We rent take-out robots to injection moulders, and our units get hard use from crews who change every few weeks.
We need a pneumatic nipper that hangs on the robot's arm and cuts the moulding from its sprue while the robot's own gripper holds the runner.

1. It cuts round gates up to 5 mm in hard plastics and 6 mm in soft ones, with 1,370 N at the middle of the cutting edges.
2. The robot supplies filtered air at 5 to 6 bar through one 8 mm tube, and no electricity. A stop vents the tube, and the jaws must then open by themselves.
3. It closes within 0.15 s and reopens within 0.5 s.
4. It bolts to an upright face on the arm with four M5 tapped holes, 28 mm across by 14 mm up and 8 mm deep. The arm moves at up to 4 g.
5. The gate lies under the arm, 45 mm in from that face and 70 mm below the upper holes. It runs level and square to the face, so the edges must stand within 10 degrees of upright.
6. From there a setter must be able to move the cut by hand 5 mm in or out, or 7 mm up or down, and see the jaws from outside the arm while doing so.
7. It is at most 50 mm wide, and stands out at most 80 mm on the outer side of the face, hose excepted.
8. It weighs at most 900 g.
9. It lasts 3 million cuts between overhauls, in plastic dust and oil mist at up to 50 °C.
10. Worn jaws are changed with hand tools while the nipper stays on the arm and keeps its setting.
11. We need 2,000 a year. The maker is a metalworking shop with no casting or moulding equipment, and one fitter assembles the tools at a bench with a small press.

# The design

**Reaching in under the arm**

The gate is 45 mm behind the face I bolt to, and everything behind the jaws has to go somewhere. A cylinder hung upright on a flat plate puts the edges only 24 mm in, and sliding it along the plate never changes that. A level cylinder reaches easily, but it is 172 mm from the middle of the edges to the end of the air fitting, so 127 mm would stand outside the face, where I have 80 mm.

So the cylinder leans, on a plate with one bend. At 45 degrees the fitting still stands out 82 mm. At 35 degrees the cap is the outermost point, at 62 mm in the normal setting and 72 mm at the end of the slots. Sliding the body along the lower leg now moves the cut in or out by 0.57 mm per millimetre, and slots in the upper leg correct the height. That gives both adjustments with plain screws and washers.

Edges in line with the body would lean by the same 35 degrees and cut a level gate on the slant. I set them at 40 degrees to the body, which leaves them 5 degrees off upright.

**Getting 1,370 N out of 50 mm of width**

The middle of the edges is 29.6 mm from the pivot, so each jaw needs 1,370 × 0.0296 = 41 N m. With one air line the cylinder is single-acting and a spring returns it. A 40 mm bore gives 628 N at 5 bar and 754 N at 6 bar. It leaves 3.5 mm of wall in a 47 mm square body, and the mounting threads fit in the corners beside it. A 38 mm bore gives 567 N at 5 bar, and the last of the cut would get about 1,240 N, 130 N too little. A 32 mm bore gives 402 N, which is about 790 N at the last of the cut once spring and seal are paid for.

A toggle could multiply the thrust, but it is strong only near the end of its travel, and a sprue resists from first contact. I use a hollow cone on the piston that slides over the two jaw tails and squeezes them together. Its slope is 11 degrees a side. Grease at its worst, with a friction of 0.17, has a friction angle of 9.6 degrees, so the cone still lets go; at 8 degrees it could stick, and the stroke would grow by about 10 mm from 32 mm.

With a friction of 0.1, each tail gets the net thrust divided by 2(sin 11° + 0.1 cos 11°) = 0.578. Open at 5 bar, that is (628 − 37 − 20)/0.578 = 990 N on an effective lever of 50 mm. Shut, it is (628 − 80 − 20)/0.578 = 910 N on 47 mm. After some 40 N lost in the pivot, the edges get about 1,630 N open and 1,410 N shut. Half closed, 1,370 N needs 4.6 bar; nearly shut, it needs about 4.9 bar.

The return spring has 2.1 mm wire, 35.5 mm outside and four working coils. It gives 37 N at rest, against about 20 N of seal drag, and 80 N at full stroke. The wire then sees 8 × 80 × 33.4/(π × 2.1³) = 735 MPa before the curvature correction, at every cut, so it is shot-peened. A boss on the piston and a cup in the housing keep it off the bore and the cone.

**The jaws and what happens when a sprue snaps**

The jaws are O1 tool steel, 12 mm thick, and cross in a half-lap joint. I have them forged, because the hollow behind each blade would otherwise be milled out of solid 4,000 times a year. Milling, hardening and grinding follow. Each edge is 16 mm long, with a flat outer face and a 30 degree inner bevel. At 7 degrees a jaw they open 7.2 mm at the middle and 8.7 mm at the tip.

A hollow rivet joins them, so the cutting reaction stays inside the head. The cross screw through the rivet carries only the piston's push. That lets the whole head come out when one screw is drawn. A small spring between the tails keeps them on the cone.

Without a stop, the full thrust would stay on the edges after the cut. Two faces inside the tails, 0.1 mm short of the middle on each side, meet once the tails have sprung, and take the rest. Behind them the tails stay free to bend, and they catch the piston when a hard sprue lets go. I estimate a blow of up to 3.3 kN on the cross screw. The bore's size hardly changes it, because the pressure behind the piston rises only until the sprue gives. In double shear that is 3,300/38.5 = 86 MPa.

**Body, air and plate**

The housing holds roughly 100 cm³ of metal: 270 g in aluminium, but about 780 g in steel, which would use up most of the 900 g. It is sawn from 50 mm square 6061-T6 bar, bored and threaded from the rear, milled and anodised. The cap and piston are turned from the same alloy. The piston is PTFE-coated, so it wears before the bore does. The cone is turned from 16MnCr5, case-hardened and ground, because the tails rub on it under load.

Air enters the cap through an 8 mm push-in fitting at the rear or, with plug and fitting exchanged, at the side. Either way it passes a 1.9 mm throttle that sets the piston's speed. Fitting, plug, O-rings, nut, washers and mounting screws are bought. The hose leaves along the body's axis, clear of the jaws.

The plate is 3 mm quarter-hard stainless 304, laser-cut and bent once. A window beside the gripper, 57 mm long and 29 to 20 mm wide, lets the setter see the jaws. It is also the plate's weak place. At 4 g the tool pulls with 0.81 × 4 × 9.81 = 32 N. With the body at its lowest that acts 128 mm below the window's top, where 25 mm of width is left: 32 × 128/37.5 = 109 MPa, about a fifth of the 515 MPa yield.

**Building it and opening it again**

The fitter puts the spring between the jaws, presses and flares the rivet, and has the edges dressed as a pair. The cone is pressed into the piston. Spring, piston and cap go into the housing from the rear. The head slides in from the front, where a countersunk window gathers the tails and the cone's flared mouth takes them. The cross screw, a lock washer and a nut close it. The body is screwed to the plate, and the plate to the arm.

**Check against the brief**

1. Force: not yet shown. At 5 bar the last of the cut, where the edges get least, has (628 − 80 − 20)/0.578 × 47/29.6 − 40 = 1,410 N. That is only 3% over, on an assumed friction and the present seal's drag; at the grease's worst, 0.17, the same sum gives about 1,130 N. Either a grease must be proved to keep the cone near 0.1, or the bore must grow; the force is then to be measured at 5 bar. The 5 and 6 mm gates fit the 7.2 mm opening; cutting them is to be tested. At an assumed 45 MPa, the hard one takes about 880 N.
2. Air: missed once the piston's seal runs dry, since it could then hold the piston against its spring. One tube, no electricity, and springs open the jaws while the seal and the cone are greased. The seal must give way to a PTFE-faced one that slides dry. The seal and its groove are to be chosen, its drag measured, and the tool vented with a dry bore. At 5 bar it may drag with at most 628 − 80 − 1,410 × 0.578 × 29.6/47 = 35 N, or the force falls short; vented, it must stay well below the spring's 37 N. The cone must get fresh grease at every jaw change, since dry steel can exceed the friction of tan 11° = 0.19 at which it sticks.
3. Speed: to be tested. I expect 0.1 s to close and 0.3 s to open.
4. Mounting: met for the screws, which engage 6 mm. The plate carries 4 g at about a fifth of its yield, but its fatigue at the window's corners, swung at every cut, is still to be worked out.
5. Position: met, with the edges 5 degrees off upright.
6. Setting: met. At 70 mm down the cut moves from 39.3 to 50.5 mm in; at 45 mm in it moves from 62 to 78 mm down. The jaws show through the window.
7. Room: met, 47 mm wide and at most 72 mm out.
8. Mass: about 810 g by estimate, above the 700 g I aimed for, and larger tails and cone will add to it, as would a thicker plate or a larger bore; to be weighed.
9. Life: missed at the full 1,370 N, and otherwise to be tested. A 5 mm hard sprue should stress the tails to about 680 MPa, against a fatigue limit near 750 MPa. Brittle sprues that take more than about 1,050 N will shorten that life; at the full 1,370 N I expect only some 300,000 cuts. The tails must catch the blow of a full 1,370 N cut within the fatigue limit; they nearly fill the cone when shut, so it must grow with them. Their sections, and whether both still fit inside the return spring, are to be worked out; they add weight, so the mass must be added up again. The spring room breathes through the jaws' window and two open M4 holes, so plastic dust can also reach the greased bore; a guard, such as a wiper ahead of the piston's seal, must be worked out. NBR and POM stand oil mist and 50 °C.
10. Jaw change: open. The head needs about 45 mm free ahead of the jaws, and then leaves the fork sideways; the buyer must say whether arm and gripper leave that room.
11. Volume and maker: met as to equipment. Nothing that the shop makes is cast or moulded, and assembly needs a press, hand tools and a grinder to dress the edges. Whether one fitter can assemble 2,000 a year is to be timed on a trial batch.

One weakness remains for rental use. With soft 304, a push of about 210 × 37.5/128 = 62 N on the body, square to the upper leg, would start to bend the plate at its lowest setting. A hand can push that hard, so the plate is quarter-hard 304, still to be proved by a trial bend, with a yield of 515 MPa: 515 × 37.5/128 = 151 N. At the air fitting, 196 mm below the window's top, 515 × 37.5/196 = 99 N still bends it, so after a knock the setter must check it. Crews who change every few weeks may not, so a thicker plate or a narrower window must be worked out.

The model that follows lacks four changes (the dry-running seal, the stronger tails with their cone, the dust guard and the stronger plate), and they hold up its release, as does the cutting force.

design.py (build123d, millimetres) builds the pieces and their assembly, and ends with product, the parts list, where each made piece names the folder of its shop programs. Its other words: bodies: what moves as one, the first standing still; joins: how the copies of a body hold; joints: a tree, each at 0 in the pose drawn; holds_by: the pair that keeps a setting, or hand, or load; stops: copies that meet at the end of a range; followers: pushed along until they touch; springs: their two ends; order: each copy with the way it comes from, and how far; show: about six seconds of the product at work; stands: false if it is held, hung or bolted down; mounted: what a wall, door or bench holds; set: formed after fitting; hosted: borne by the machine named in part_of; part_of: the larger machine; yearly: how many are made in a year; spec: the ratings, loads, sizes and flows of such a product; turn: leaves its place by turning; drives: what moves each axis; tools: tool points with their payload.

FILE: design.py
"""Square air nipper for plastic sprues, on the angled plate that hangs it from a take-out robot's arm."""
from math import asin, cos, degrees, pi, radians, sin, sqrt, tan

from build123d import *


# The body's frame: Z along the cylinder towards the jaws, zero at the shoulder; X along the pivot, towards the plate.
TILT = 35  # the body leans this far from upright; it is the plate's bend

# Threads
M4, M4_PITCH, M4_CORE = 4, 0.7, 3.3
M5, M5_PITCH, M5_CORE = 5, 0.8, 4.2
PORT, PORT_PITCH, PORT_CORE = 9.73, 0.907, 8.8  # G1/8, ISO 228
CAP_THREAD, CAP_PITCH = 42, 1  # M42 x 1
DRILL_POINT = 140
LEAD_IN = 0.5

# Housing
SIDE = 47
BLOCK = 89  # shoulder to rear face
REAR_CORNER = 2.3  # turned off the four rear corners
EDGE_BREAK = 0.3  # milled off the outside edges before anodising
NOSE = 22.5
NOSE_TAPER = 25
EARS = 26  # over both ears
SCOOP = 9.5  # radius from ear to shoulder; it ends below the pivot screw's seat
FORK, FORK_FLOOR = 12.2, -1
WINDOW, WINDOW_R = 28.5, 5.5  # the tails' way through the front wall; it steers them into the cone
WINDOW_LEAD, WINDOW_LEAD_R = 1.5, 5  # countersunk ends that gather the tails
PIVOT_Z = 14.5
PIVOT_D = 5  # reamed
SPOT_D, SPOT_DEPTH = 9.5, 2  # seat of the pivot screw's head
MOUNT_ACROSS, MOUNT_ALONG = 36, 41  # M4 pattern, on all four faces
MOUNT_Z, MOUNT_STAGGER = -22, 5  # first row on the fork's faces; the other two faces' rows lie further back
MOUNT_THREAD, MOUNT_DRILL = 7.5, 9
FRONT_ROW_Z = -6  # one M4 behind the fork, through into the vented spring room, and two plain holes
FRONT_ROW_THREAD = 9
PIN_D, PIN_ACROSS, PIN_DEPTH = 6, 34, 10  # holes for locating pins
BORE = 40
FRONT_BORE, FRONT_WALL_Z, SPRING_SEAT_Z = 31, -3, -10
SPRING_CUP_L = 3  # this step centres the return spring's front end
SEAL_BORE, SEAL_BORE_DEPTH = 43, 4.7
THREAD_DEPTH = 11.5
RELIEF_D, RELIEF_W = 42.4, 2
SEAL_LEAD, SEAL_LEAD_L = 20, 1  # angle and length of the lead-ins that the seals pass

# Cap: its frame has Z = 0 on the housing's rear face, the flats facing Y and the side port facing -X
CAP_D, CAP_L = 46.5, 20  # it clears the plate
CAP_FLATS, CAP_COLLAR, CAP_FLAT_R = 36, 3, 4
CAP_TURN = 25  # where the thread comes tight
CAP_EDGE = 0.8
CAP_GROOVE_D, CAP_GROOVE_W, CAP_GROOVE_Z = 40.6, 2.1, 1.2  # the groove begins beyond the housing's lead-in
CAP_PILOT_D, CAP_PILOT_W = SEAL_BORE - 0.1, 1
CAP_RELIEF_D, CAP_RELIEF_W = 40.4, 1.5
CAP_ROOM_D, CAP_ROOM_Z = 32, 2  # air room in the spigot
PORT_THREAD, PORT_DRILL = 8, 17
THROTTLE = 1.9  # both ports feed the cylinder through this hole, which sets the piston's speed
SIDE_PORT_Z, SIDE_PORT_THREAD, SIDE_PORT_DRILL, SIDE_PASSAGE = -10, 11.5, 13.5, 4
REAR_HOLES, REAR_THREAD, REAR_DRILL = 30, 12, 13.5  # two M5 for mounting by the rear face
CAP_SEAL = (40, 1.5)  # O-ring, bore and cord

# Jaws: their frame has X from the pivot to the tip and Z along the pivot; they are drawn shut
HEAD = 12  # thickness
HUB_R = 12.5
JAW_OPEN = 7  # degrees, each jaw
BACK_STRAIGHT, TIP_X, TIP_W = 17, 36, 5  # the blade's back runs straight, then curves in to the tip
HEEL_X, EDGE_L, EDGE_ANGLE = 23.5, 16, 40  # the cutting edge rises from the heel
BEVEL, BEVEL_W, BEVEL_ROOT = 30, 3.5, 1
EDGE_LAND = 0.1  # the edges meet on this flat
HOLLOW_R, HOLLOW_START, HOLLOW_END = 6.5, 22, 75  # the forged hollow curves up from the bevel between these slopes
HOLLOW_X, HOLLOW_LEAN, HOLLOW_FILLET = 16, 30, 4  # its rear wall
NOTCH_W, NOTCH_DEPTH = 6, 4.5  # run-out for the grinding wheel
SHOULDER_GAP, ROOT_R = 1, 2.1
THROAT_R = 4.5  # between hub and shoulder, where the hardened jaw is half as thick and bears the whole cut
LAP_R, LAP_FRONT, LAP_REAR = 13.2, 5.5, -6.5
LAP_ROOT, LAP_RELIEF = 2, 0.8  # radius of the lap joint's corners, and how far it is sunk beside the ground floor
LAP_THROAT = 2  # the lap's wall ends this far from the middle, clear of the other jaw's throat
TAIL_L, TAIL_SLOPE, TAIL_GAP, TAIL_R = 60, 5, 1.5, 3  # length, slope of the back, room to the middle, radius of the end
# The stroke ends on two stop faces inside the tails. They meet when the tails have sprung by their gap, which holds the edges together;
# the rest of the thrust goes from tail to tail. Behind the faces the tails are free to spring, and cushion the blow when a sprue snaps.
STOP_GAP, STOP_X, STOP_L, STOP_RAMP, STOP_ROOT_R = 0.1, -35, 3, 8, 10  # gap, a face's rear edge and length, its two ramps
CAM_X, CAM_Y, CAM_R = -51, 7.5, 50  # where a shut tail bears on the cone, and its radius there
CAM_AXIS_Y, CAM_START, CAM_RUN_OUT_X = 0.5, 9, -39  # the cam is ground round about this axis, and runs out at this slope
CROWN, CROWN_X, CROWN_PILOT = 5, -10, 2  # the tail's back is rounded from here on
POCKET_X, POCKET_D, POCKET_DEPTH = -18.5, 6, 4  # seats of the jaw spring

# Hollow rivet
JOURNAL, JOURNAL_PLAY = 11, 0.03  # bore of the back jaw
SPIGOT, SPIGOT_PRESS = 9, 0.03  # bore of the front jaw
END_FLOAT = 0.02  # of the back jaw, half in the lap joint and half under the rivet's head
LAP_PLAY = END_FLOAT / 4
RIVET_HEAD_D, RIVET_HEAD_H, RIVET_SEAT_D = 13.6, 1.4, 14
RIVET_SUNK = 0.1  # both ends lie under the jaws' faces
RIVET_SEAT_DEPTH = RIVET_SUNK + RIVET_HEAD_H + END_FLOAT / 2
JOURNAL_LEAD = 0.2
LIP_BORE, LIP_L = 7, 1.6  # only this thin lip is flared, so the bore keeps its size
FLARE_D = 10.4  # countersink in the front jaw

# Pivot screw
PIVOT_HEAD_D, PIVOT_HEAD_H, PIVOT_SLOT_W, PIVOT_SLOT_DEPTH = 8.5, 3, 1.2, 1.4
PIVOT_L, PIVOT_SHANK_L, PIVOT_PLAY = 28.5, 21, 0.05  # the shank ends inside the far ear, so head and nut clamp the ears
PIVOT_TAPER_L, PIVOT_THREAD_L = 1.2, 5.3  # the taper draws the rivet into line

# Cam cone and piston: their frames have Z = 0 on the face that each seats on
CONE_ANGLE, CONE_MOUTH, CONE_L = 11, 26.2, 35
CONE_FLARE_D, CONE_FLARE_L = 28.4, 1.5  # lead-in for the tails
CONE_D, CONE_LIP = 29, 12
CONE_SPIGOT, CONE_PRESS = 26, 0.04  # the press only keeps it in; a step carries the thrust
PISTON_D, PISTON_L, PISTON_BOSS_L = BORE - 0.15, 15.5, 5
PISTON_HEEL_D, PISTON_HEEL_L = 30, 8  # the heel fills the cap's air room
PISTON_POCKET_D, PISTON_POCKET_Z = 20, -5  # room for the tails' ends
PISTON_GROOVE_D, PISTON_GROOVE_W, PISTON_GROOVE_Z = 35.6, 3.3, 7.5  # a light squeeze: in grease it drags with about 20 N
PISTON_SEAL = (35, 2.5)

# Springs: wire, outside diameter, working coils, free length
RETURN_WIRE, RETURN_D, RETURN_COILS, RETURN_FREE = 2.1, 35.5, 4, 80  # 37 to 80 N; shot-peened, since it works at every cut
JAW_WIRE, JAW_SPRING_D, JAW_COILS, JAW_FREE = 0.7, 5.6, 10, 17.5  # it spreads a loose head no wider than the window gathers
COIL_PLAY = 0.7  # on the return spring's two pilots, which hold it clear of bore and cone
PISTON_BOSS_D, SPRING_CUP_D = RETURN_D - 2 * RETURN_WIRE - COIL_PLAY, RETURN_D + COIL_PLAY

# Plate: its frame has the origin at the bend on the outer face, Z up the upper leg and X outward
PLATE_T, PLATE_W, PLATE_CORNER = 3, 45, 4
BEND_R = 4
BEND_Z = -14  # the bend's place along the body
UPPER_LEG, LOWER_LEG = 107.5, 89.5
ARM_SLOT_W, ARM_SLOT_L, ARM_SLOT_Z, ARM_ACROSS = 5.5, 35, 83.75, 28
ARM_HOLE_D, ARM_HOLE_PITCH = 6.5, 11.5
ARM_ROWS = 14  # between the arm's screws
SIGHT_FROM, SIGHT_TO, SIGHT_FOOT, SIGHT_TOP, SIGHT_R = 6, 63.25, 29, 20, 2.5  # window beside the gripper
SLOT_W, SLOT_L, SLOT_COUNT, SLOT_START = 4.5, 36, 5, 9
SLOT_PITCH = MOUNT_ACROSS / (SLOT_COUNT - 1)

# Bought parts
SCREW_L = 10
CAP_SCREWS = {M4: (7, 4, 3), M5: (8.5, 5, 4)}  # ISO 4762: head diameter, head height, key
WASHERS = {M4: (4.3, 9, 0.8), M5: (5.3, 10, 1)}  # ISO 7089: bore, outside, thickness
NUT_AF, NUT_H = 7, 3.2  # ISO 4032 M4
LOCK_D, LOCK_ROOT_D, LOCK_T, LOCK_TEETH, LOCK_GAP = 8, 6, 0.5, 8, 1.2  # DIN 6797 A 4.3, pressed flat
TUBE = 8
FITTING_HEX, FITTING_HEX_H, FITTING_D, FITTING_H, FITTING_BORE = 14, 8, 13.2, 15, 6
FITTING_THREAD, FITTING_PROUD = 6, 1.5  # R1/8, ISO 7-1: so much of the taper is in the port when it binds, and so much outside
COLLAR_D, COLLAR_H, COLLAR_GAP, COLLAR_SLEEVE, COLLAR_CATCH = 14, 2.4, 1.3, 10.4, 3.5
FITTING_TURN = 12
PLUG_L, PLUG_KEY, PLUG_SOCKET, PLUG_SUNK = 8, 5, 4, 0.6  # DIN 906 R1/8: its taper binds where it lies just under the cap's outside

AIR_BAR, CUT_NEWTONS = (5, 6), 1370
SWING_NEWTONS = 32  # the tool's own mass, at the 4 g of the host's arm


def turned(x, y, angle):
    """The point (x, y), turned about the origin."""
    a = radians(angle)
    return x * cos(a) - y * sin(a), x * sin(a) + y * cos(a)


def outward(slope):
    """The normal of a tail's back where it has this slope."""
    return Vector(turned(0, -1, -slope))


CAM_CENTRE = Vector(CAM_X, -CAM_Y) - outward(CONE_ANGLE) * CAM_R
CAM_END = degrees(asin((CAM_CENTRE.X + TAIL_L - TAIL_R) / (CAM_R - TAIL_R)))  # the slope at which the end's radius takes over
TAIL_CENTRE = CAM_CENTRE + outward(CAM_END) * (CAM_R - TAIL_R)


def tail_back(x, stock=0):
    """The point at x on a tail's straight back, which is tangent to the hub."""
    return Vector(x, -(HUB_R + stock) / cos(radians(TAIL_SLOPE)) - x * tan(radians(TAIL_SLOPE)))


def cam_points(stock=0):
    """A tail's cam, seen along the pivot: where it runs out, where its radius begins and ends, and the tail's end."""
    start, end = (CAM_CENTRE + outward(slope) * (CAM_R + stock) for slope in (CAM_START, CAM_END))
    run = CAM_RUN_OUT_X - start.X
    return start + Vector(run, -run * tan(radians(CAM_START))), start, end, TAIL_CENTRE + outward(90) * (TAIL_R + stock)


def cone_apex(opening):
    """Where the cone's apex lies along the body when it touches tails that are open by this angle."""
    touch = Vector(turned(CAM_CENTRE.X, CAM_CENTRE.Y, opening)) + outward(CONE_ANGLE) * CAM_R
    return PIVOT_Z + touch.X + touch.Y / tan(radians(CONE_ANGLE))


STROKE = cone_apex(0) - cone_apex(JAW_OPEN)
CONE_Z = cone_apex(JAW_OPEN) + CONE_MOUTH / 2 / tan(radians(CONE_ANGLE)) + CONE_FLARE_L - CONE_L
PISTON_Z = THREAD_DEPTH - BLOCK  # at rest on the cap's spigot
PISTON_STEP = CONE_Z - PISTON_Z
CONE_SEAT = PISTON_L + PISTON_BOSS_L - PISTON_STEP  # how deep the cone sits in the piston
RETURN_FITTED = SPRING_SEAT_Z - PISTON_Z - PISTON_L
POCKET_FLOOR = turned(POCKET_X, -TAIL_GAP - POCKET_DEPTH, JAW_OPEN)
JAW_FITTED = -2 * POCKET_FLOOR[1]
NOSE_TOP = SIDE - 2 * NOSE * tan(radians(NOSE_TAPER))
SLOT_ROWS = [SLOT_START + SLOT_L / 2 + k * MOUNT_ALONG for k in (0, 1)]
MOUNT_ROWS = [MOUNT_Z - k * MOUNT_ALONG for k in (0, 1)]
PLATE_ROWS = [z - MOUNT_STAGGER for z in MOUNT_ROWS]
ARM_SCREW_ROWS = [ARM_SLOT_Z + (ARM_SLOT_L - ARM_SLOT_W) / 2 - k * ARM_ROWS for k in (0, 1)]
UP, DOWN = (Align.CENTER, Align.CENTER, Align.MIN), (Align.CENTER, Align.CENTER, Align.MAX)


def spun(outline):
    """A half section of (radius, z) corners, to revolve about Z."""
    with BuildSketch(Plane.XZ) as section:
        Polygon(*outline, align=None)
    return section.sketch


def blind_hole(d, depth, core=None, drilled=None, mouth=LEAD_IN):
    """A chamfered hole down from Z = 0 that ends in the drill's point; a tapped one goes on at its core size."""
    steps = [(d / 2, -depth)] + ([(core / 2, -depth), (core / 2, -drilled)] if core else [])
    r, z = steps[-1]
    with BuildPart() as hole:
        revolve(spun([(0, 0), (d / 2 + mouth, 0), (d / 2, -mouth), *steps, (0, z - r / tan(radians(DRILL_POINT / 2)))]), Axis.Z)
    return hole.part


def bore_outline():
    """The housing's inside, from the rear face to the front wall."""
    lead, rear = SEAL_LEAD_L * tan(radians(SEAL_LEAD)), -BLOCK
    relief, cup = rear + THREAD_DEPTH + RELIEF_W, SPRING_SEAT_Z - SPRING_CUP_L
    return [(SEAL_BORE / 2 + lead, rear), (SEAL_BORE / 2, rear + SEAL_LEAD_L), (SEAL_BORE / 2, rear + SEAL_BORE_DEPTH),
            (CAP_THREAD / 2, rear + SEAL_BORE_DEPTH + LEAD_IN), (CAP_THREAD / 2, rear + THREAD_DEPTH),
            (RELIEF_D / 2, rear + THREAD_DEPTH), (RELIEF_D / 2, relief), (BORE / 2 + lead, relief), (BORE / 2, relief + SEAL_LEAD_L),
            (BORE / 2, cup - (BORE - SPRING_CUP_D)), (SPRING_CUP_D / 2, cup), (SPRING_CUP_D / 2, SPRING_SEAT_Z),
            (FRONT_BORE / 2 + 0.3, SPRING_SEAT_Z), (FRONT_BORE / 2, SPRING_SEAT_Z + 0.3), (FRONT_BORE / 2, FRONT_WALL_Z)]


def make_housing():
    h, foot, corner = SIDE / 2, EARS / 2 + SCOOP, SIDE / sqrt(2)
    mount = blind_hole(M4, MOUNT_THREAD, M4_CORE, MOUNT_DRILL)
    through, pin = blind_hole(M4, FRONT_ROW_THREAD), blind_hole(PIN_D, PIN_DEPTH, mouth=0.3)
    with BuildPart() as housing:
        with BuildSketch(Plane.XZ):  # the block, and the nose that is scooped out of it
            with BuildLine():
                Polyline((-foot, 0), (-h, 0), (-h, -BLOCK), (h, -BLOCK), (h, 0), (foot, 0))
                RadiusArc((foot, 0), (EARS / 2, SCOOP), SCOOP)
                Polyline((EARS / 2, SCOOP), (EARS / 2, NOSE), (-EARS / 2, NOSE), (-EARS / 2, SCOOP))
                RadiusArc((-EARS / 2, SCOOP), (-foot, 0), SCOOP)
            make_face()
        extrude(amount=h, both=True)
        with BuildSketch(Plane.YZ):  # the nose's taper
            Polygon((-h, -BLOCK), (h, -BLOCK), (h, 0), (NOSE_TOP / 2, NOSE), (-NOSE_TOP / 2, NOSE), (-h, 0), align=None)
        extrude(amount=SIDE, both=True, mode=Mode.INTERSECT)
        with BuildSketch(Plane.XZ):  # the fork, with its lead-in
            f = FORK / 2
            Polygon((-f, FORK_FLOOR), (f, FORK_FLOOR), (f, NOSE - 0.3), (f + 0.3, NOSE), (-f - 0.3, NOSE), (-f, NOSE - 0.3), align=None)
        extrude(amount=SIDE, both=True, mode=Mode.SUBTRACT)
        with BuildSketch(Plane.XY.offset(FORK_FLOOR)):
            RectangleRounded(FORK, WINDOW, WINDOW_R)
        extrude(amount=FRONT_WALL_Z - FORK_FLOOR, mode=Mode.SUBTRACT)
        with Locations((0, 0, FORK_FLOOR)), GridLocations(1, WINDOW + 2 * (WINDOW_LEAD - WINDOW_LEAD_R), 1, 2):
            Cone(0, WINDOW_LEAD_R, WINDOW_LEAD_R, align=DOWN, mode=Mode.SUBTRACT)
        revolve(spun([(0, -BLOCK), *bore_outline(), (0, FRONT_WALL_Z)]), Axis.Z, mode=Mode.SUBTRACT)
        revolve(spun([(corner - REAR_CORNER, -BLOCK), (corner + 1, -BLOCK), (corner + 1, REAR_CORNER + 1 - BLOCK)]), Axis.Z, mode=Mode.SUBTRACT)
        for way in (-1, 1):
            fork_face = Plane((0, way * h, 0), x_dir=(-way, 0, 0), z_dir=(0, way, 0))
            plate_face = Plane((way * h, 0, 0), x_dir=(0, way, 0), z_dir=(way, 0, 0))
            for face, rows in ((fork_face, MOUNT_ROWS), (plate_face, PLATE_ROWS)):
                with Locations(face), Locations(*[(k * MOUNT_ACROSS / 2, z) for k in (-1, 1) for z in rows]):
                    add(mount, mode=Mode.SUBTRACT)
            with Locations(fork_face), Locations((0, FRONT_ROW_Z)):
                add(through, mode=Mode.SUBTRACT)
                with GridLocations(PIN_ACROSS, 1, 2, 1):
                    add(pin, mode=Mode.SUBTRACT)
        with Locations(Plane((-EARS / 2, 0, PIVOT_Z), z_dir=(-1, 0, 0))):
            CounterBoreHole(PIVOT_D / 2, SPOT_D / 2, SPOT_DEPTH, EARS)
        with Locations(Plane((SPOT_DEPTH - EARS / 2, 0, PIVOT_Z), z_dir=(-1, 0, 0)), Plane((EARS / 2, 0, PIVOT_Z), z_dir=(1, 0, 0))):
            Cone(PIVOT_D / 2, PIVOT_D / 2 + 0.3, 0.3, align=DOWN, mode=Mode.SUBTRACT)
    return housing.part


CAP_PILOT_Z = CAP_GROOVE_Z + CAP_GROOVE_W + CAP_PILOT_W  # where the pilot ends
CAP_THREAD_Z = CAP_PILOT_Z + CAP_RELIEF_W


def cap_outline():
    """The cap's outside, from the spigot's end to the collar."""
    r, root, pilot, groove = CAP_THREAD / 2, 0.7 * CAP_PITCH, CAP_PILOT_D / 2, CAP_GROOVE_D / 2
    return [(r - root, THREAD_DEPTH), (r, THREAD_DEPTH - root), (r, CAP_THREAD_Z), (CAP_RELIEF_D / 2, CAP_THREAD_Z), (CAP_RELIEF_D / 2, CAP_PILOT_Z),
            (pilot, CAP_PILOT_Z), (pilot, CAP_GROOVE_Z + CAP_GROOVE_W), (groove, CAP_GROOVE_Z + CAP_GROOVE_W), (groove, CAP_GROOVE_Z),
            (pilot, CAP_GROOVE_Z), (pilot, 0), (CAP_D / 2, 0)]


def make_cap():
    r, room = CAP_D / 2, CAP_ROOM_D / 2
    rear_hole = blind_hole(M5, REAR_THREAD, M5_CORE, REAR_DRILL)
    rear_port = blind_hole(PORT, PORT_THREAD, PORT_CORE, PORT_DRILL, mouth=0.3)
    side_port = blind_hole(PORT, SIDE_PORT_THREAD, PORT_CORE, SIDE_PORT_DRILL, mouth=0.6)
    with BuildPart() as cap:
        revolve(spun([*cap_outline(), (r, CAP_EDGE - CAP_L), (r - CAP_EDGE, -CAP_L), (THROTTLE / 2, -CAP_L), (THROTTLE / 2, CAP_ROOM_Z),
                      (room, CAP_ROOM_Z), (room, THREAD_DEPTH - LEAD_IN), (room + LEAD_IN, THREAD_DEPTH)]), Axis.Z)
        with BuildSketch(Plane.YZ):  # spanner flats
            with Locations(*[(k * (CAP_FLATS + CAP_D) / 2, -CAP_COLLAR - CAP_L) for k in (-1, 1)]):
                RectangleRounded(CAP_D, 2 * CAP_L, CAP_FLAT_R)
        extrude(amount=CAP_D, both=True, mode=Mode.SUBTRACT)
        with Locations(Plane.YX.offset(CAP_L)):
            add(rear_port, mode=Mode.SUBTRACT)
            with PolarLocations(REAR_HOLES / 2, 2, start_angle=45):
                add(rear_hole, mode=Mode.SUBTRACT)
        with Locations(Plane((-r, 0, SIDE_PORT_Z), z_dir=(-1, 0, 0))):
            add(side_port, mode=Mode.SUBTRACT)
            Cylinder(SIDE_PASSAGE / 2, r, align=DOWN, mode=Mode.SUBTRACT)
    return cap.part


def make_piston():
    r, boss, seat, top, c = PISTON_D / 2, PISTON_BOSS_D / 2, CONE_SPIGOT / 2, PISTON_L + PISTON_BOSS_L, LEAD_IN
    heel, pocket = PISTON_HEEL_D / 2, PISTON_POCKET_D / 2
    with BuildPart() as piston:
        revolve(spun([(0, -PISTON_HEEL_L), (heel - c, -PISTON_HEEL_L), (heel, c - PISTON_HEEL_L), (heel, 0), (r - c, 0), (r, c),
                      (r, PISTON_L - c), (r - c, PISTON_L), (boss, PISTON_L), (boss, top - 2 * c), (boss - 2 * c, top),
                      (seat + c, top), (seat, top - c), (seat, PISTON_STEP), (pocket, PISTON_STEP),
                      (pocket, PISTON_POCKET_Z), (0, PISTON_POCKET_Z)]), Axis.Z)
        with BuildSketch(Plane.XZ):  # the seal's groove
            with Locations((PISTON_GROOVE_D / 2, PISTON_GROOVE_Z)):
                Rectangle(r, PISTON_GROOVE_W, align=(Align.MIN, Align.CENTER))
        revolve(axis=Axis.Z, mode=Mode.SUBTRACT)
    return piston.part


def cone_outlines():
    """The cam cone's outside and inside, each from the rear to the mouth."""
    slope, spigot, c = tan(radians(CONE_ANGLE)), (CONE_SPIGOT + CONE_PRESS) / 2, LEAD_IN
    lip, mouth = CONE_L - CONE_LIP, CONE_L - CONE_FLARE_L
    outside = [(spigot - c, 0), (spigot, 2 * c), (spigot, CONE_SEAT + 1), (CONE_D / 2, lip), (CONE_D / 2, CONE_L)]
    return outside, [(CONE_MOUTH / 2 - mouth * slope, 0), (CONE_MOUTH / 2, mouth), (CONE_FLARE_D / 2, CONE_L)]


def make_cam_cone():
    outside, inside = cone_outlines()
    with BuildPart() as cone:
        revolve(spun(outside + inside[::-1]), Axis.Z)
    return cone.part


def jaw_outline(side, stock=0):
    """A jaw seen along the pivot: the blade lies on this side of the X axis, and the tail on the other. The stock is on edge and stop face."""
    throat, crotch = (sqrt(HUB_R**2 - SHOULDER_GAP**2), SHOULDER_GAP), (-sqrt(HUB_R**2 - TAIL_GAP**2), -TAIL_GAP)
    hub_back, run = outward(TAIL_SLOPE) * HUB_R, stock * STOP_RAMP / (TAIL_GAP - STOP_GAP)
    feet = (STOP_X - STOP_RAMP, -TAIL_GAP), (STOP_X + STOP_L + STOP_RAMP, -TAIL_GAP)
    stop = (STOP_X + run, stock - STOP_GAP), (STOP_X + STOP_L - run, stock - STOP_GAP)
    notch = NOTCH_DEPTH - NOTCH_W / 2
    with BuildSketch() as outline:
        with BuildLine():
            Line((0, HUB_R), (BACK_STRAIGHT, HUB_R))
            TangentArc((BACK_STRAIGHT, HUB_R), (TIP_X, TIP_W), tangent=(1, 0))
            Polyline((TIP_X, TIP_W), (TIP_X, -stock), (HEEL_X, -stock), (HEEL_X, notch))
            TangentArc((HEEL_X, notch), (HEEL_X - NOTCH_W, notch), tangent=(0, 1))
            Polyline((HEEL_X - NOTCH_W, notch), (HEEL_X - NOTCH_W, SHOULDER_GAP), throat)
            RadiusArc(throat, hub_back, HUB_R)
            Polyline(hub_back, tail_back(-TAIL_L), (-TAIL_L, -TAIL_GAP), feet[0], *stop, feet[1], crotch)
            RadiusArc(crotch, (0, HUB_R), HUB_R)
        make_face()
        for corners, radius in (([throat], THROAT_R), ([crotch], ROOT_R), (feet, STOP_ROOT_R)):
            fillet([outline.vertices().sort_by_distance((*corner, 0))[0] for corner in corners], radius)
        if side < 0:
            mirror(about=Plane.XZ, mode=Mode.REPLACE)
    return outline.sketch


# Square to the cutting edge, at its heel: x runs across the blade, y into it from the flat outer face, z along the edge.
EDGE_PLANE = Plane((HEEL_X, 0, -HEAD / 2), x_dir=(0, 1, 0), z_dir=(cos(radians(EDGE_ANGLE)), 0, sin(radians(EDGE_ANGLE))))
BEVEL_H = EDGE_LAND + BEVEL_W * tan(radians(BEVEL))
BEVEL_END = Vector(0, EDGE_LAND) + Vector(turned(BEVEL_W + 0.6, 0, BEVEL))  # it runs out in the hollow, in a root radius
HOLLOW_FLOOR = BEVEL_H - HOLLOW_R * (1 - cos(radians(HOLLOW_START)))


def blade_hollow(side):
    """The room that the forging die sinks into a blade, open towards the other jaw."""
    with BuildPart() as hollow:
        with BuildSketch(EDGE_PLANE):
            with BuildLine():
                floor = Line((-HUB_R, HOLLOW_FLOOR), (BEVEL_W - HOLLOW_R * sin(radians(HOLLOW_START)), HOLLOW_FLOOR))
                bowl = JernArc(floor @ 1, (1, 0), HOLLOW_R, HOLLOW_END)
                wall = PolarLine(bowl @ 1, HEAD, HOLLOW_END)
                Polyline(wall @ 1, (-HUB_R, (wall @ 1).Y), floor @ 0)
            make_face()
        extrude(amount=2 * EDGE_L, both=True)
        rear = Plane((HOLLOW_X, 0, HEAD / 2), z_dir=(cos(radians(HOLLOW_LEAN)), 0, sin(radians(HOLLOW_LEAN))))
        split(bisect_by=rear)
        rim = hollow.faces().sort_by_distance(rear.origin)[0].edges()
        fillet([e for e in rim if -HUB_R / 2 < e.center().Y and e.center().Z < HEAD / 2], HOLLOW_FILLET)
        if side < 0:
            mirror(about=Plane.XZ, mode=Mode.REPLACE)
    return hollow.part


def blade_bevel(side):
    """What is ground off the inside of a blade, from the land to the hollow."""
    with BuildPart() as bevel:
        with BuildSketch(EDGE_PLANE):
            with BuildLine():
                slope = Line(Vector(0, EDGE_LAND) - Vector(turned(1, 0, BEVEL)), BEVEL_END)
                root = JernArc(slope @ 1, slope % 1, BEVEL_ROOT, 120)
                Polyline(root @ 1, ((slope @ 0).X, (root @ 1).Y + BEVEL_H), slope @ 0)
            make_face()
        extrude(amount=2 * EDGE_L)
        if side < 0:
            mirror(about=Plane.XZ, mode=Mode.REPLACE)
    return bevel.part


def tail_crown(side):
    """What is rounded off both edges of a tail's back."""
    along, out = Vector(turned(1, 0, -TAIL_SLOPE)), outward(TAIL_SLOPE)
    start = out * HUB_R + along * CROWN_X
    with BuildSketch(Plane(start, x_dir=out, z_dir=-along)) as section:
        with Locations((-CROWN, HEAD / 2 - CROWN)):
            Rectangle(CROWN + CROWN_PILOT, CROWN + 1, align=(Align.MIN, Align.MIN))
            Circle(CROWN, mode=Mode.SUBTRACT)
    with BuildPart() as crown:
        revolve(section.sketch, Axis(start + out * CROWN_PILOT, (0, 0, -1)), 90)
        extrude(section.sketch, amount=TAIL_L, dir=-along)
        mirror(about=Plane.XY)
        if side < 0:
            mirror(about=Plane.XZ, mode=Mode.REPLACE)
    return crown.part


def tail_cam(side):
    """What is ground off a tail's end. The cam is round across the tail, and nearly fills the cone when the jaws are shut."""
    run_out, start, end, tip = cam_points()
    with BuildPart() as cam:
        with BuildSketch():
            with BuildLine():
                Line(run_out, start)
                RadiusArc(start, end, CAM_R)
                RadiusArc(end, tip, TAIL_R)
                Polyline(tip, (tip.X - 1, tip.Y), (tip.X - 1, -HUB_R), (run_out.X, -HUB_R), run_out)
            make_face()
            mirror(about=Plane.XZ.offset(CAM_AXIS_Y), mode=Mode.REPLACE)
        revolve(axis=Axis((0, -CAM_AXIS_Y, 0), (1, 0, 0)))
        if side < 0:
            mirror(about=Plane.XZ, mode=Mode.REPLACE)
    return cam.part


def lap_recess(side):
    """The room for the other jaw's hub. The round relief at its wall's foot runs out along the shoulder; a cross cut trims the wall's thin ends."""
    with BuildPart() as lap:
        with BuildSketch(Plane.XZ):
            with Locations((0, LAP_PLAY)):
                Rectangle(LAP_R - LAP_ROOT, HEAD, align=(Align.MIN, Align.MAX))
            with Locations((LAP_R - LAP_ROOT, LAP_PLAY + LAP_RELIEF - HEAD)):
                SlotOverall(2 * HEAD, 2 * LAP_ROOT, rotation=90)
        revolve(axis=Axis.Z)
        with BuildSketch(Plane.XZ):
            with Locations(((LAP_FRONT + LAP_REAR) / 2, LAP_PLAY - HEAD / 2)):
                RectangleRounded(LAP_FRONT - LAP_REAR, HEAD, LAP_ROOT)
        extrude(amount=1.5 * HUB_R, both=True)
        with BuildSketch(Plane.YZ.offset(LAP_R - LAP_ROOT)):
            with Locations((side * (LAP_THROAT - LAP_ROOT), LAP_PLAY + LAP_RELIEF - HEAD)):
                SlotOverall(2 * HEAD, 2 * LAP_ROOT, rotation=90)
        extrude(amount=HEEL_X - NOTCH_W / 2 - LAP_R + LAP_ROOT)
        if side < 0:
            mirror(about=Plane.XY, mode=Mode.REPLACE)
    return lap.part


def jaw(side):
    """A jaw without its pivot hole. Its blade lies towards side x Y, and its half of the lap joint towards side x Z."""
    outline, cuts = jaw_outline(side), [cut(side) for cut in (tail_crown, tail_cam, lap_recess, blade_hollow, blade_bevel)]
    with BuildPart() as blank:
        extrude(outline, amount=HEAD / 2, both=True)
        for cut in cuts:
            add(cut, mode=Mode.SUBTRACT)
        split(bisect_by=Plane(EDGE_PLANE.origin, z_dir=EDGE_PLANE.y_dir))  # the flat outer face
        split(bisect_by=EDGE_PLANE.offset(EDGE_L), keep=Keep.BOTTOM)  # the tip
        with Locations(Plane((POCKET_X, -side * TAIL_GAP, 0), z_dir=(0, side, 0))):
            CounterSinkHole(POCKET_D / 2, POCKET_D / 2 + LEAD_IN, POCKET_DEPTH, 90)
    return blank.part


def make_front_jaw():
    blank = jaw(1)
    with BuildPart() as front:
        add(blank)
        with Locations((0, 0, HEAD / 2)):  # the rivet is pressed in, and flared into this countersink
            CounterSinkHole(SPIGOT / 2, FLARE_D / 2, HEAD, 90)
    return front.part


def make_back_jaw():
    blank = jaw(-1)
    with BuildPart() as back:
        add(blank)
        with Locations(Plane.YX.offset(HEAD / 2)):  # it turns on the rivet's journal, under the head
            CounterBoreHole(JOURNAL / 2, RIVET_SEAT_D / 2, RIVET_SEAT_DEPTH, HEAD)
            with Locations((0, 0, -RIVET_SEAT_DEPTH)):
                Cone(JOURNAL / 2, JOURNAL / 2 + JOURNAL_LEAD, JOURNAL_LEAD, align=DOWN, mode=Mode.SUBTRACT)
    return back.part


def rivet_outline():
    """The rivet's outside, from its head to the spigot's root."""
    foot, journal = RIVET_SUNK - HEAD / 2, (JOURNAL - JOURNAL_PLAY) / 2
    return [(RIVET_HEAD_D / 2, foot), (RIVET_HEAD_D / 2, foot + RIVET_HEAD_H), (journal, foot + RIVET_HEAD_H),
            (journal, LAP_PLAY - JOURNAL_LEAD), (journal - JOURNAL_LEAD, LAP_PLAY), ((SPIGOT + SPIGOT_PRESS) / 2, LAP_PLAY)]


def rivet_bore():
    """The rivet's inside, from the lip's root to its head."""
    top, bore, lip = HEAD / 2 - RIVET_SUNK, PIVOT_D / 2, LIP_BORE / 2
    return [(lip, top - LIP_L), (bore, top - LIP_L - (lip - bore) / tan(radians(DRILL_POINT / 2))), (bore, LEAD_IN - top), (bore + LEAD_IN, -top)]


def make_rivet():
    top, lip, spigot = HEAD / 2 - RIVET_SUNK, LIP_BORE / 2, (SPIGOT + SPIGOT_PRESS) / 2
    flare = FLARE_D / 2 - RIVET_SUNK - spigot
    with BuildPart() as rivet:
        revolve(spun([*rivet_outline(), (spigot, top - flare), (spigot + flare, top), (lip + flare, top), (lip, top - flare), *rivet_bore()]), Axis.Z)
    return rivet.part


def make_pivot_screw():
    head, shank, end = PIVOT_HEAD_D / 2, (PIVOT_D - PIVOT_PLAY) / 2, -PIVOT_L
    with BuildPart() as screw:
        revolve(spun([(0, PIVOT_HEAD_H), (head - LEAD_IN, PIVOT_HEAD_H), (head, PIVOT_HEAD_H - LEAD_IN), (head, 0), (shank, 0), (shank, -PIVOT_SHANK_L),
                      (M4 / 2, -PIVOT_SHANK_L - PIVOT_TAPER_L), (M4 / 2, end + LEAD_IN), (M4 / 2 - LEAD_IN, end), (0, end)]), Axis.Z)
        with Locations((0, 0, PIVOT_HEAD_H)):
            Box(PIVOT_HEAD_D + 1, PIVOT_SLOT_W, PIVOT_SLOT_DEPTH, align=DOWN, mode=Mode.SUBTRACT)
    return screw.part


def coil(wire, outside, length):
    with BuildPart() as spring:
        Cylinder(outside / 2, length, align=UP)
        Cylinder(outside / 2 - wire, length, align=UP, mode=Mode.SUBTRACT)
    return spring.part


def make_return_spring():
    return coil(RETURN_WIRE, RETURN_D, RETURN_FITTED)


def make_jaw_spring():
    return coil(JAW_WIRE, JAW_SPRING_D, JAW_FITTED)


SETBACK = BEND_R * tan(radians(TILT / 2))  # from the bend's corner to where its radius begins


def leg(length):
    """A leg's outline: x runs away from the bend, y across the plate."""
    with BuildSketch() as outline:
        with Locations((SETBACK, 0)):
            Rectangle(length - SETBACK, PLATE_W, align=(Align.MIN, Align.CENTER))
        fillet(outline.vertices().group_by(Axis.X)[-1], PLATE_CORNER)
    return outline.sketch


def upper_leg():
    blank = leg(UPPER_LEG)
    with BuildSketch() as window:
        Polygon((SIGHT_FROM, -SIGHT_FOOT / 2), (SIGHT_TO, -SIGHT_TOP / 2), (SIGHT_TO, SIGHT_TOP / 2), (SIGHT_FROM, SIGHT_FOOT / 2), align=None)
        fillet(window.vertices(), SIGHT_R)
    with BuildSketch() as upper:
        add(blank)
        add(window.sketch, mode=Mode.SUBTRACT)
        with Locations((ARM_SLOT_Z, 0)):
            with GridLocations(1, ARM_ACROSS, 1, 2):
                SlotOverall(ARM_SLOT_L, ARM_SLOT_W, mode=Mode.SUBTRACT)
            with GridLocations(ARM_HOLE_PITCH, 1, 3, 1):
                Circle(ARM_HOLE_D / 2, mode=Mode.SUBTRACT)
    return upper.sketch


def lower_leg():
    blank = leg(LOWER_LEG)
    with BuildSketch() as lower:
        add(blank)
        with Locations(*[(x, 0) for x in SLOT_ROWS]), GridLocations(1, SLOT_PITCH, 1, SLOT_COUNT):
            SlotOverall(SLOT_L, SLOT_W, mode=Mode.SUBTRACT)
    return lower.sketch


def make_plate():
    a = radians(TILT)
    upper = Plane(x_dir=(0, 0, 1), z_dir=(1, 0, 0), origin=(0, 0, 0)) * upper_leg()
    lower = Plane(x_dir=(sin(a), 0, -cos(a)), z_dir=(cos(a), 0, sin(a)), origin=(0, 0, 0)) * lower_leg()
    with BuildPart() as plate:
        extrude(upper, amount=-PLATE_T)
        revolve(plate.faces().sort_by(Axis.Z)[0], Axis((BEND_R, 0, SETBACK), (0, -1, 0)), TILT)
        extrude(lower, amount=-PLATE_T)
    return plate.part


def cap_screw(d):
    head, height, key = CAP_SCREWS[d]
    with BuildPart() as screw:
        Cylinder(head / 2, height, align=UP)
        chamfer(screw.edges().sort_by(Axis.Z)[-1], d / 10)
        Cylinder(d / 2, SCREW_L, align=DOWN)
        chamfer(screw.edges().sort_by(Axis.Z)[0], d / 8)
        with BuildSketch(Plane.XY.offset(height)):
            RegularPolygon(key / 2, 6, major_radius=False)
        extrude(amount=-0.55 * height, mode=Mode.SUBTRACT)
    return screw.part


def washer(bore, outside, thickness):
    with BuildPart() as ring:
        Cylinder(outside / 2, thickness, align=UP)
        Hole(bore / 2)
    return ring.part


def o_ring(bore, cord):
    with BuildPart() as ring:
        Torus((bore + cord) / 2, cord / 2)
    return ring.part


def hexagon(flats, height):
    """A hexagon from Z = 0 up, with its corners turned off at both ends."""
    r, run = flats / 2, flats / 10
    with BuildPart() as prism:
        with BuildSketch():
            RegularPolygon(r, 6, major_radius=False)
        extrude(amount=height)
        revolve(spun([(0, 0), (r - 0.1, 0), (r + run, 0.6 * run), (r + run, height - 0.6 * run), (r - 0.1, height), (0, height)]), Axis.Z, mode=Mode.INTERSECT)
    return prism.part


def make_lock_washer():
    with BuildPart() as ring:
        with BuildSketch():
            Circle(LOCK_D / 2)
            with PolarLocations(LOCK_ROOT_D / 2, LOCK_TEETH):
                Rectangle(LOCK_D, LOCK_GAP, align=(Align.MIN, Align.CENTER), mode=Mode.SUBTRACT)
        extrude(amount=LOCK_T)
        Hole(WASHERS[M4][0] / 2)
    return ring.part


def make_pivot_nut():
    flats = hexagon(NUT_AF, NUT_H)
    with BuildPart() as nut:
        add(flats)
        Hole(M4 / 2)
    return nut.part


def make_fitting():
    """Z = 0 is the port's face. The thread's 1:16 taper is drawn parallel"""
    flats = Pos(0, 0, FITTING_PROUD) * hexagon(FITTING_HEX, FITTING_HEX_H)
    r, port, bore, tube, sleeve = FITTING_D / 2, PORT / 2, FITTING_BORE / 2, TUBE / 2 + 0.1, COLLAR_SLEEVE / 2 + 0.05
    catch = FITTING_H - COLLAR_CATCH
    with BuildPart() as fitting:
        add(flats)
        revolve(spun([(0, -FITTING_THREAD), (port - LEAD_IN, -FITTING_THREAD), (port, LEAD_IN - FITTING_THREAD), (port, FITTING_PROUD), (r, FITTING_PROUD),
                      (r, FITTING_H - 3), (r - 0.4, FITTING_H - 2.6), (r - 0.4, FITTING_H - 0.4), (r - 0.8, FITTING_H), (0, FITTING_H)]), Axis.Z)
        revolve(spun([(0, -FITTING_THREAD), (bore, -FITTING_THREAD), (bore, FITTING_PROUD + 1), (tube, FITTING_PROUD + 1),
                      (tube, catch - 2.5), (sleeve + 0.4, catch - 2.5), (sleeve + 0.4, catch), (sleeve, catch),
                      (sleeve, FITTING_H), (0, FITTING_H)]), Axis.Z, mode=Mode.SUBTRACT)
    return fitting.part


def make_fitting_collar():
    with BuildPart() as collar:
        with Locations((0, 0, FITTING_H + COLLAR_GAP)):
            Cylinder(COLLAR_D / 2, COLLAR_H, align=UP)
            fillet(collar.edges().filter_by(GeomType.CIRCLE), LEAD_IN)
            Cylinder(COLLAR_SLEEVE / 2, COLLAR_GAP + COLLAR_CATCH, align=DOWN)
        with Locations((0, 0, FITTING_H - COLLAR_CATCH)):  # the lip that keeps it in
            Cylinder(COLLAR_SLEEVE / 2 + 0.4, 1, align=DOWN)
        Hole(TUBE / 2 + 0.1)
    return collar.part


def make_port_plug():
    """The thread's 1:16 taper is drawn parallel"""
    with BuildPart() as plug:
        Cylinder(PORT / 2, PLUG_L, align=DOWN)
        chamfer(plug.edges().filter_by(GeomType.CIRCLE), LEAD_IN)
        with BuildSketch():
            RegularPolygon(PLUG_KEY / 2, 6, major_radius=False)
        extrude(amount=-PLUG_SOCKET, mode=Mode.SUBTRACT)
    return plug.part

# Where the pieces' frames lie; the rim of the release collar is the lowest point
OVERHANG = BLOCK + CAP_L + FITTING_H + COLLAR_GAP + COLLAR_H
SHOULDER_HEIGHT = turned(COLLAR_D / 2 - LEAD_IN, OVERHANG - LEAD_IN, TILT)[1] + LEAD_IN
BODY = Pos(0, 0, SHOULDER_HEIGHT) * Rot(0, -TILT, 0)
PLATE = BODY * Pos(SIDE / 2 + PLATE_T, 0, BEND_Z) * Rot(0, TILT, 0)
PIVOT = BODY * Plane((0, 0, PIVOT_Z), x_dir=(0, 0, 1), z_dir=(1, 0, 0)).location
FRONT_JAW, BACK_JAW = PIVOT * Rot(0, 0, JAW_OPEN), PIVOT * Rot(0, 0, -JAW_OPEN)
CAP = BODY * Pos(0, 0, -BLOCK) * Rot(0, 0, CAP_TURN)
FITTING = CAP * Pos(0, 0, -CAP_L) * Rot(180, 0, FITTING_TURN)
PLUG = CAP * Pos(PLUG_SUNK - CAP_D / 2, 0, SIDE_PORT_Z) * Rot(0, -90, 0)
PISTON = BODY * Pos(0, 0, PISTON_Z)
PIVOT_HEAD = PIVOT * Pos(0, 0, SPOT_DEPTH - EARS / 2) * Rot(180, 0, 0)
PIVOT_SEAT = PIVOT * Pos(0, 0, EARS / 2)
BODY_SEATS = [BODY * Pos(SIDE / 2 + PLATE_T, k * MOUNT_ACROSS / 2, z) * Rot(0, 90, 0) for z in PLATE_ROWS for k in (-1, 1)]
ARM_SEATS = [PLATE * Pos(0, k * ARM_ACROSS / 2, z) * Rot(0, 90, 0) for z in ARM_SCREW_ROWS for k in (-1, 1)]

if __name__ == "__main__":
    body_screw, arm_screw, small_washer, large_washer = cap_screw(M4), cap_screw(M5), washer(*WASHERS[M4]), washer(*WASHERS[M5])
    assembly = Compound(children=[
        PLATE * make_plate(),  # Plate-1
        BODY * make_housing(),  # Housing-1
        CAP * make_cap(),  # Cap-1
        CAP * Pos(0, 0, CAP_GROOVE_Z + CAP_GROOVE_W / 2) * o_ring(*CAP_SEAL),  # Cap seal-1
        FITTING * make_fitting(),  # Air fitting-1
        FITTING * make_fitting_collar(),  # Release collar-1
        PLUG * make_port_plug(),  # Port plug-1
        PISTON * make_piston(),  # Piston-1
        PISTON * Pos(0, 0, PISTON_GROOVE_Z) * o_ring(*PISTON_SEAL),  # Piston seal-1
        PISTON * Pos(0, 0, PISTON_STEP) * make_cam_cone(),  # Cam cone-1
        PISTON * Pos(0, 0, PISTON_L) * make_return_spring(),  # Return spring-1
        FRONT_JAW * make_front_jaw(),  # Front jaw-1
        BACK_JAW * make_back_jaw(),  # Back jaw-1
        FRONT_JAW * make_rivet(),  # Hollow rivet-1
        PIVOT * Pos(*POCKET_FLOOR) * Rot(-90, 0, 0) * make_jaw_spring(),  # Jaw spring-1
        PIVOT_HEAD * make_pivot_screw(),  # Pivot screw-1
        PIVOT_SEAT * make_lock_washer(),  # Pivot washer-1
        PIVOT_SEAT * Pos(0, 0, LOCK_T) * make_pivot_nut(),  # Pivot nut-1
        *[seat * small_washer for seat in BODY_SEATS],  # Body washer
        *[seat * Pos(0, 0, WASHERS[M4][2]) * body_screw for seat in BODY_SEATS],  # Body screw
        *[seat * large_washer for seat in ARM_SEATS],  # Arm washer
        *[seat * Pos(0, 0, WASHERS[M5][2]) * arm_screw for seat in ARM_SEATS],  # Arm screw
    ])


def point(frame, *place):
    return list((frame * Pos(*place)).position)


def way(frame, *direction):
    return list((frame * Pos(*direction)).position - frame.position)


def four(name):
    return [f"{name}-{k}" for k in range(1, 5)]


def thread(male, d, pitch, start, end):
    return {"male": male, "d": d, "pitch": pitch, "from": [0, 0, start], "to": [0, 0, end]}


FORWARD, BACKWARD, OUTWARD, INWARD = way(BODY, 0, 0, 1), way(BODY, 0, 0, -1), way(BODY, 1, 0, 0), way(BODY, -1, 0, 0)
THRUST = [round(bar / 10 * pi / 4 * BORE**2) for bar in AIR_BAR]
SLOT_PLAY = (SLOT_L - M4) / 2
SLOT_OFFSET = BEND_Z - SLOT_ROWS[0] - PLATE_ROWS[0]
REACH = [SLOT_OFFSET - SLOT_PLAY, SLOT_OFFSET + SLOT_PLAY]
ARM_PLAY = (ARM_SLOT_W - M5) / 2
HEIGHT = [-ARM_PLAY, ARM_SLOT_L - ARM_SLOT_W - ARM_ROWS + ARM_PLAY]
EDGE_MIDDLE = EDGE_PLANE.offset(EDGE_L / 2).origin
FITTING_NAME = "push-in pneumatic fitting PC8-01, R1/8 taper thread with sealant, 8 mm tube, straight, 10 bar"

# Supply: filtered air at 5 to 6 bar from the host robot's normally closed 3/2 valve, by 8 mm tube to the air fitting.
# The tool has no electrics. A stop vents the line, and the two springs open the jaws.
# Bore, seals, cone, tails and rivet run in grease; cone and tails are greased again through the fork when the head is out.
# Cap and screws take a removable thread locker. Fitting and plug seal in their taper threads, with sealant, in either port.
product = {
    "name": "Pneumatic sprue nipper on an angled arm plate",
    "yearly": 2000,
    "part_of": "injection moulding take-out robot",
    "stands": False,
    "mounted": four("Arm screw"),
    "pieces": {
        "Plate": {"folder": "plate", "material": "stainless steel 304 quarter-hard", "finish": "polished stainless steel"},
        "Housing": {"folder": "housing", "material": "aluminium 6061-T6", "finish": "#f2661f anodised aluminium",
                    "threads": [thread(False, CAP_THREAD, CAP_PITCH, SEAL_BORE_DEPTH - BLOCK, THREAD_DEPTH - BLOCK)]},
        "Cap": {"folder": "cap", "material": "aluminium 6061-T6", "finish": "#1c1c1e anodised aluminium",
                "threads": [thread(True, CAP_THREAD, CAP_PITCH, THREAD_DEPTH, CAP_THREAD_Z),
                            thread(False, PORT, PORT_PITCH, -CAP_L, PORT_THREAD - CAP_L)]},
        "Piston": {"folder": "piston", "material": "aluminium 6061-T6", "finish": "dark grey paint"},
        "Cam cone": {"folder": "cam_cone", "material": "case-hardening steel 16MnCr5", "finish": "steel"},
        "Return spring": {"folder": "return_spring", "material": "spring steel", "finish": "steel"},
        "Front jaw": {"folder": "front_jaw", "material": "tool steel O1", "finish": "blackened steel"},
        "Back jaw": {"folder": "back_jaw", "material": "tool steel O1", "finish": "blackened steel"},
        "Hollow rivet": {"folder": "hollow_rivet", "material": "cold-heading steel C10C", "finish": "steel", "set": True},
        "Jaw spring": {"folder": "jaw_spring", "material": "spring steel", "finish": "steel"},
        "Pivot screw": {"folder": "pivot_screw", "material": "alloy steel 42CrMo4", "finish": "zinc steel",
                        "threads": [thread(True, M4, M4_PITCH, PIVOT_THREAD_L - PIVOT_L, -PIVOT_L)]},
        "Pivot washer": {"bought": "toothed lock washer DIN 6797 A 4.3, M4, external teeth", "material": "spring steel", "finish": "zinc steel", "grams": 0.1},
        "Pivot nut": {"bought": "ISO4032 M4", "finish": "zinc steel"},
        "Piston seal": {"bought": "ORING 35x2.5", "material": "rubber NBR"},
        "Cap seal": {"bought": "ORING 40x1.5", "material": "rubber NBR"},
        "Air fitting": {"bought": FITTING_NAME, "material": "brass", "finish": "nickel", "grams": 13,
                        "threads": [thread(True, PORT, PORT_PITCH, FITTING_PROUD, -FITTING_THREAD) | {"taper": "1:16"}]},
        "Release collar": {"bought": FITTING_NAME, "material": "pom", "finish": "black plastic", "grams": 0.6},
        "Port plug": {"bought": "taper screw plug DIN906 R1/8, steel, hexagon socket 5", "material": "mild steel S235",
                      "finish": "zinc steel", "grams": 3.6, "threads": [thread(True, PORT, PORT_PITCH, 0, -PLUG_L) | {"taper": "1:16"}]},
        "Body washer": {"bought": "ISO7089 M4", "finish": "zinc steel"},
        "Body screw": {"bought": "ISO4762 M4x10", "finish": "blackened steel"},
        "Arm washer": {"bought": "ISO7089 M5", "finish": "zinc steel"},
        "Arm screw": {"bought": "ISO4762 M5x10", "finish": "blackened steel", "hosted": True},
    },
    "bodies": {
        "arm": four("Arm screw") + four("Arm washer"),
        "plate": ["Plate-1"],
        "body": ["Housing-1", "Cap-1", "Cap seal-1", "Air fitting-1", "Release collar-1", "Port plug-1", "Return spring-1",
                 "Pivot screw-1", "Pivot washer-1", "Pivot nut-1", *four("Body screw"), *four("Body washer")],
        "piston": ["Piston-1", "Piston seal-1", "Cam cone-1"],
        "front jaw": ["Front jaw-1", "Hollow rivet-1", "Jaw spring-1"],
        "back jaw": ["Back jaw-1"],
    },
    "joins": [["Cam cone-1", "Piston-1", "press"], ["Hollow rivet-1", "Front jaw-1", "press"], ["Hollow rivet-1", "Front jaw-1", "stake"]],
    "joints": [
        {"name": "height", "type": "slide", "on": "arm", "moves": "plate", "at": point(ARM_SEATS[0], 0, 0, -PLATE_T / 2), "axis": [0, 0, 1],
         "range": HEIGHT, "holds_by": ["Arm washer-1", "Plate-1"]},  # all four screws clamp it to the host arm's face, which is left out
        {"name": "reach", "type": "slide", "on": "plate", "moves": "body", "at": point(BODY, SIDE / 2, 0, PLATE_ROWS[0]), "axis": FORWARD,
         "range": REACH, "holds_by": ["Body washer-1", "Plate-1"]},  # all four screws clamp it
        {"name": "piston", "type": "slide", "on": "body", "moves": "piston", "at": point(PISTON, 0, 0, PISTON_GROOVE_Z), "axis": FORWARD, "range": [0, STROKE]},
        {"name": "front jaw", "type": "hinge", "on": "body", "moves": "front jaw", "at": point(PIVOT, 0, 0, 0), "axis": INWARD, "range": [0, JAW_OPEN]},
        {"name": "back jaw", "type": "hinge", "on": "body", "moves": "back jaw", "at": point(PIVOT, 0, 0, 0), "axis": OUTWARD, "range": [0, JAW_OPEN]},
    ],
    "followers": [{"joint": "front jaw", "between": ["Front jaw-1", "Cam cone-1"], "toward": -1},
                  {"joint": "back jaw", "between": ["Back jaw-1", "Cam cone-1"], "toward": -1}],
    "stops": [
        {"joint": "piston", "at": 0, "between": ["Piston-1", "Cap-1"]},
        {"joint": "piston", "at": STROKE, "between": ["Cam cone-1", "Front jaw-1"]},  # both tails stop the cone, their stop faces bearing on each other
        {"joint": "reach", "at": REACH[0], "between": ["Body screw-1", "Plate-1"]},
        {"joint": "reach", "at": REACH[1], "between": ["Body screw-1", "Plate-1"]},
        {"joint": "height", "at": HEIGHT[0], "between": ["Arm screw-1", "Plate-1"]},
        {"joint": "height", "at": HEIGHT[1], "between": ["Arm screw-3", "Plate-1"]},
    ],
    "springs": [
        {"copy": "Return spring-1", "from": ["piston", point(PISTON, 0, 0, PISTON_L)], "to": ["body", point(BODY, 0, 0, SPRING_SEAT_Z)]},
        {"copy": "Jaw spring-1", "from": ["front jaw", point(PIVOT, *POCKET_FLOOR, 0)], "to": ["back jaw", point(PIVOT, POCKET_FLOOR[0], -POCKET_FLOOR[1], 0)]},
    ],
    "drives": [{"joint": "piston", "by": ["Housing-1", "Piston-1"], "rated": THRUST[0], "peak": THRUST[1], "speed": 320}],  # before spring and seal; a cut takes 0.1 s
    "tools": [{"on": "Front jaw-1", "at": point(FRONT_JAW, *EDGE_MIDDLE), "payload_kg": 0}],  # the host's gripper holds the runner
    "order": [
        {"group": "head", "steps": [
            {"put": ["Back jaw-1"]},
            {"put": ["Jaw spring-1"], "from": way(BACK_JAW, 0, -1, 0), "travel": 15},
            {"put": ["Front jaw-1"], "turn": {"at": point(PIVOT, 0, 0, 0), "axis": OUTWARD, "angle": 22}, "from": OUTWARD, "travel": 20},
            {"put": ["Hollow rivet-1"], "from": INWARD, "travel": 20}]},  # once it is set, the two edges are dressed as a pair
        {"group": "piston", "steps": [
            {"put": ["Piston-1"]},
            {"put": ["Cam cone-1"], "from": FORWARD, "travel": 25},
            {"put": ["Piston seal-1"], "from": BACKWARD, "travel": 20}]},
        {"group": "cap", "steps": [
            {"put": ["Cap-1"]},
            {"put": ["Cap seal-1"], "from": FORWARD, "travel": 20},
            {"put": ["Port plug-1"], "from": way(PLUG, 0, 0, 1), "travel": 15},
            {"put": ["Air fitting-1", "Release collar-1"], "from": BACKWARD, "travel": 15}]},
        {"put": ["Housing-1"]},
        {"put": ["Return spring-1"], "from": BACKWARD, "travel": 85},
        {"put": ["@piston"], "from": BACKWARD, "travel": 65},
        {"put": ["@cap"], "from": BACKWARD, "travel": 20},
        {"put": ["@head"], "from": FORWARD, "travel": 80},  # the window gathers the tails, and the cone's flare takes them
        {"put": ["Pivot screw-1"], "from": INWARD, "travel": 45},
        {"put": ["Pivot washer-1"], "from": OUTWARD, "travel": 15},
        {"put": ["Pivot nut-1"], "from": OUTWARD, "travel": 15},  # 1 N m: the ears spring in by less than the head's side play
        {"put": ["Plate-1"], "from": OUTWARD, "travel": 20},
        {"put": four("Body washer"), "from": OUTWARD, "travel": 10},
        {"put": four("Body screw"), "from": OUTWARD, "travel": 20},
        {"put": four("Arm washer"), "from": [1, 0, 0], "travel": 10},
        {"put": four("Arm screw"), "from": [1, 0, 0], "travel": 20},
    ],
    "show": [
        {"move": {"height": 10, "reach": -18}, "seconds": 1},
        {"move": {"height": 0, "reach": 0}, "seconds": 1},
        *3 * [{"move": {"piston": STROKE}, "seconds": 0.4}, {"move": {"piston": STROKE}, "seconds": 0.5}, {"move": {"piston": 0}, "seconds": 0.5}],
    ],
    "spec": {
        "grams": 810,
        "mates": [["Cap-1", "G1/8"]],
        "loads": [{"in": "Housing-1", "bar": AIR_BAR[1]}, {"in": "Cap-1", "bar": AIR_BAR[1]},
                  {"on": "Housing-1", "newtons": SWING_NEWTONS, "way": [1, 0, 0], "at": point(BODY, 0, 0, -BLOCK / 2)}],
        "work": [{"drive": "piston", "by": "fluid", "out": name, "travel": JAW_OPEN, "newtons": round(CUT_NEWTONS * EDGE_MIDDLE.X), "rated": THRUST[1] / 2}
                 for name in ("front jaw", "back jaw")],  # each jaw takes half of the thrust
        "flows": [{"of": "air", "bar": AIR_BAR[1], "in": point(FITTING, 0, 0, FITTING_H), "out": point(CAP, 0, 0, (CAP_ROOM_Z + THREAD_DEPTH - PISTON_HEEL_L) / 2), "bore": THROTTLE}],
    },
}
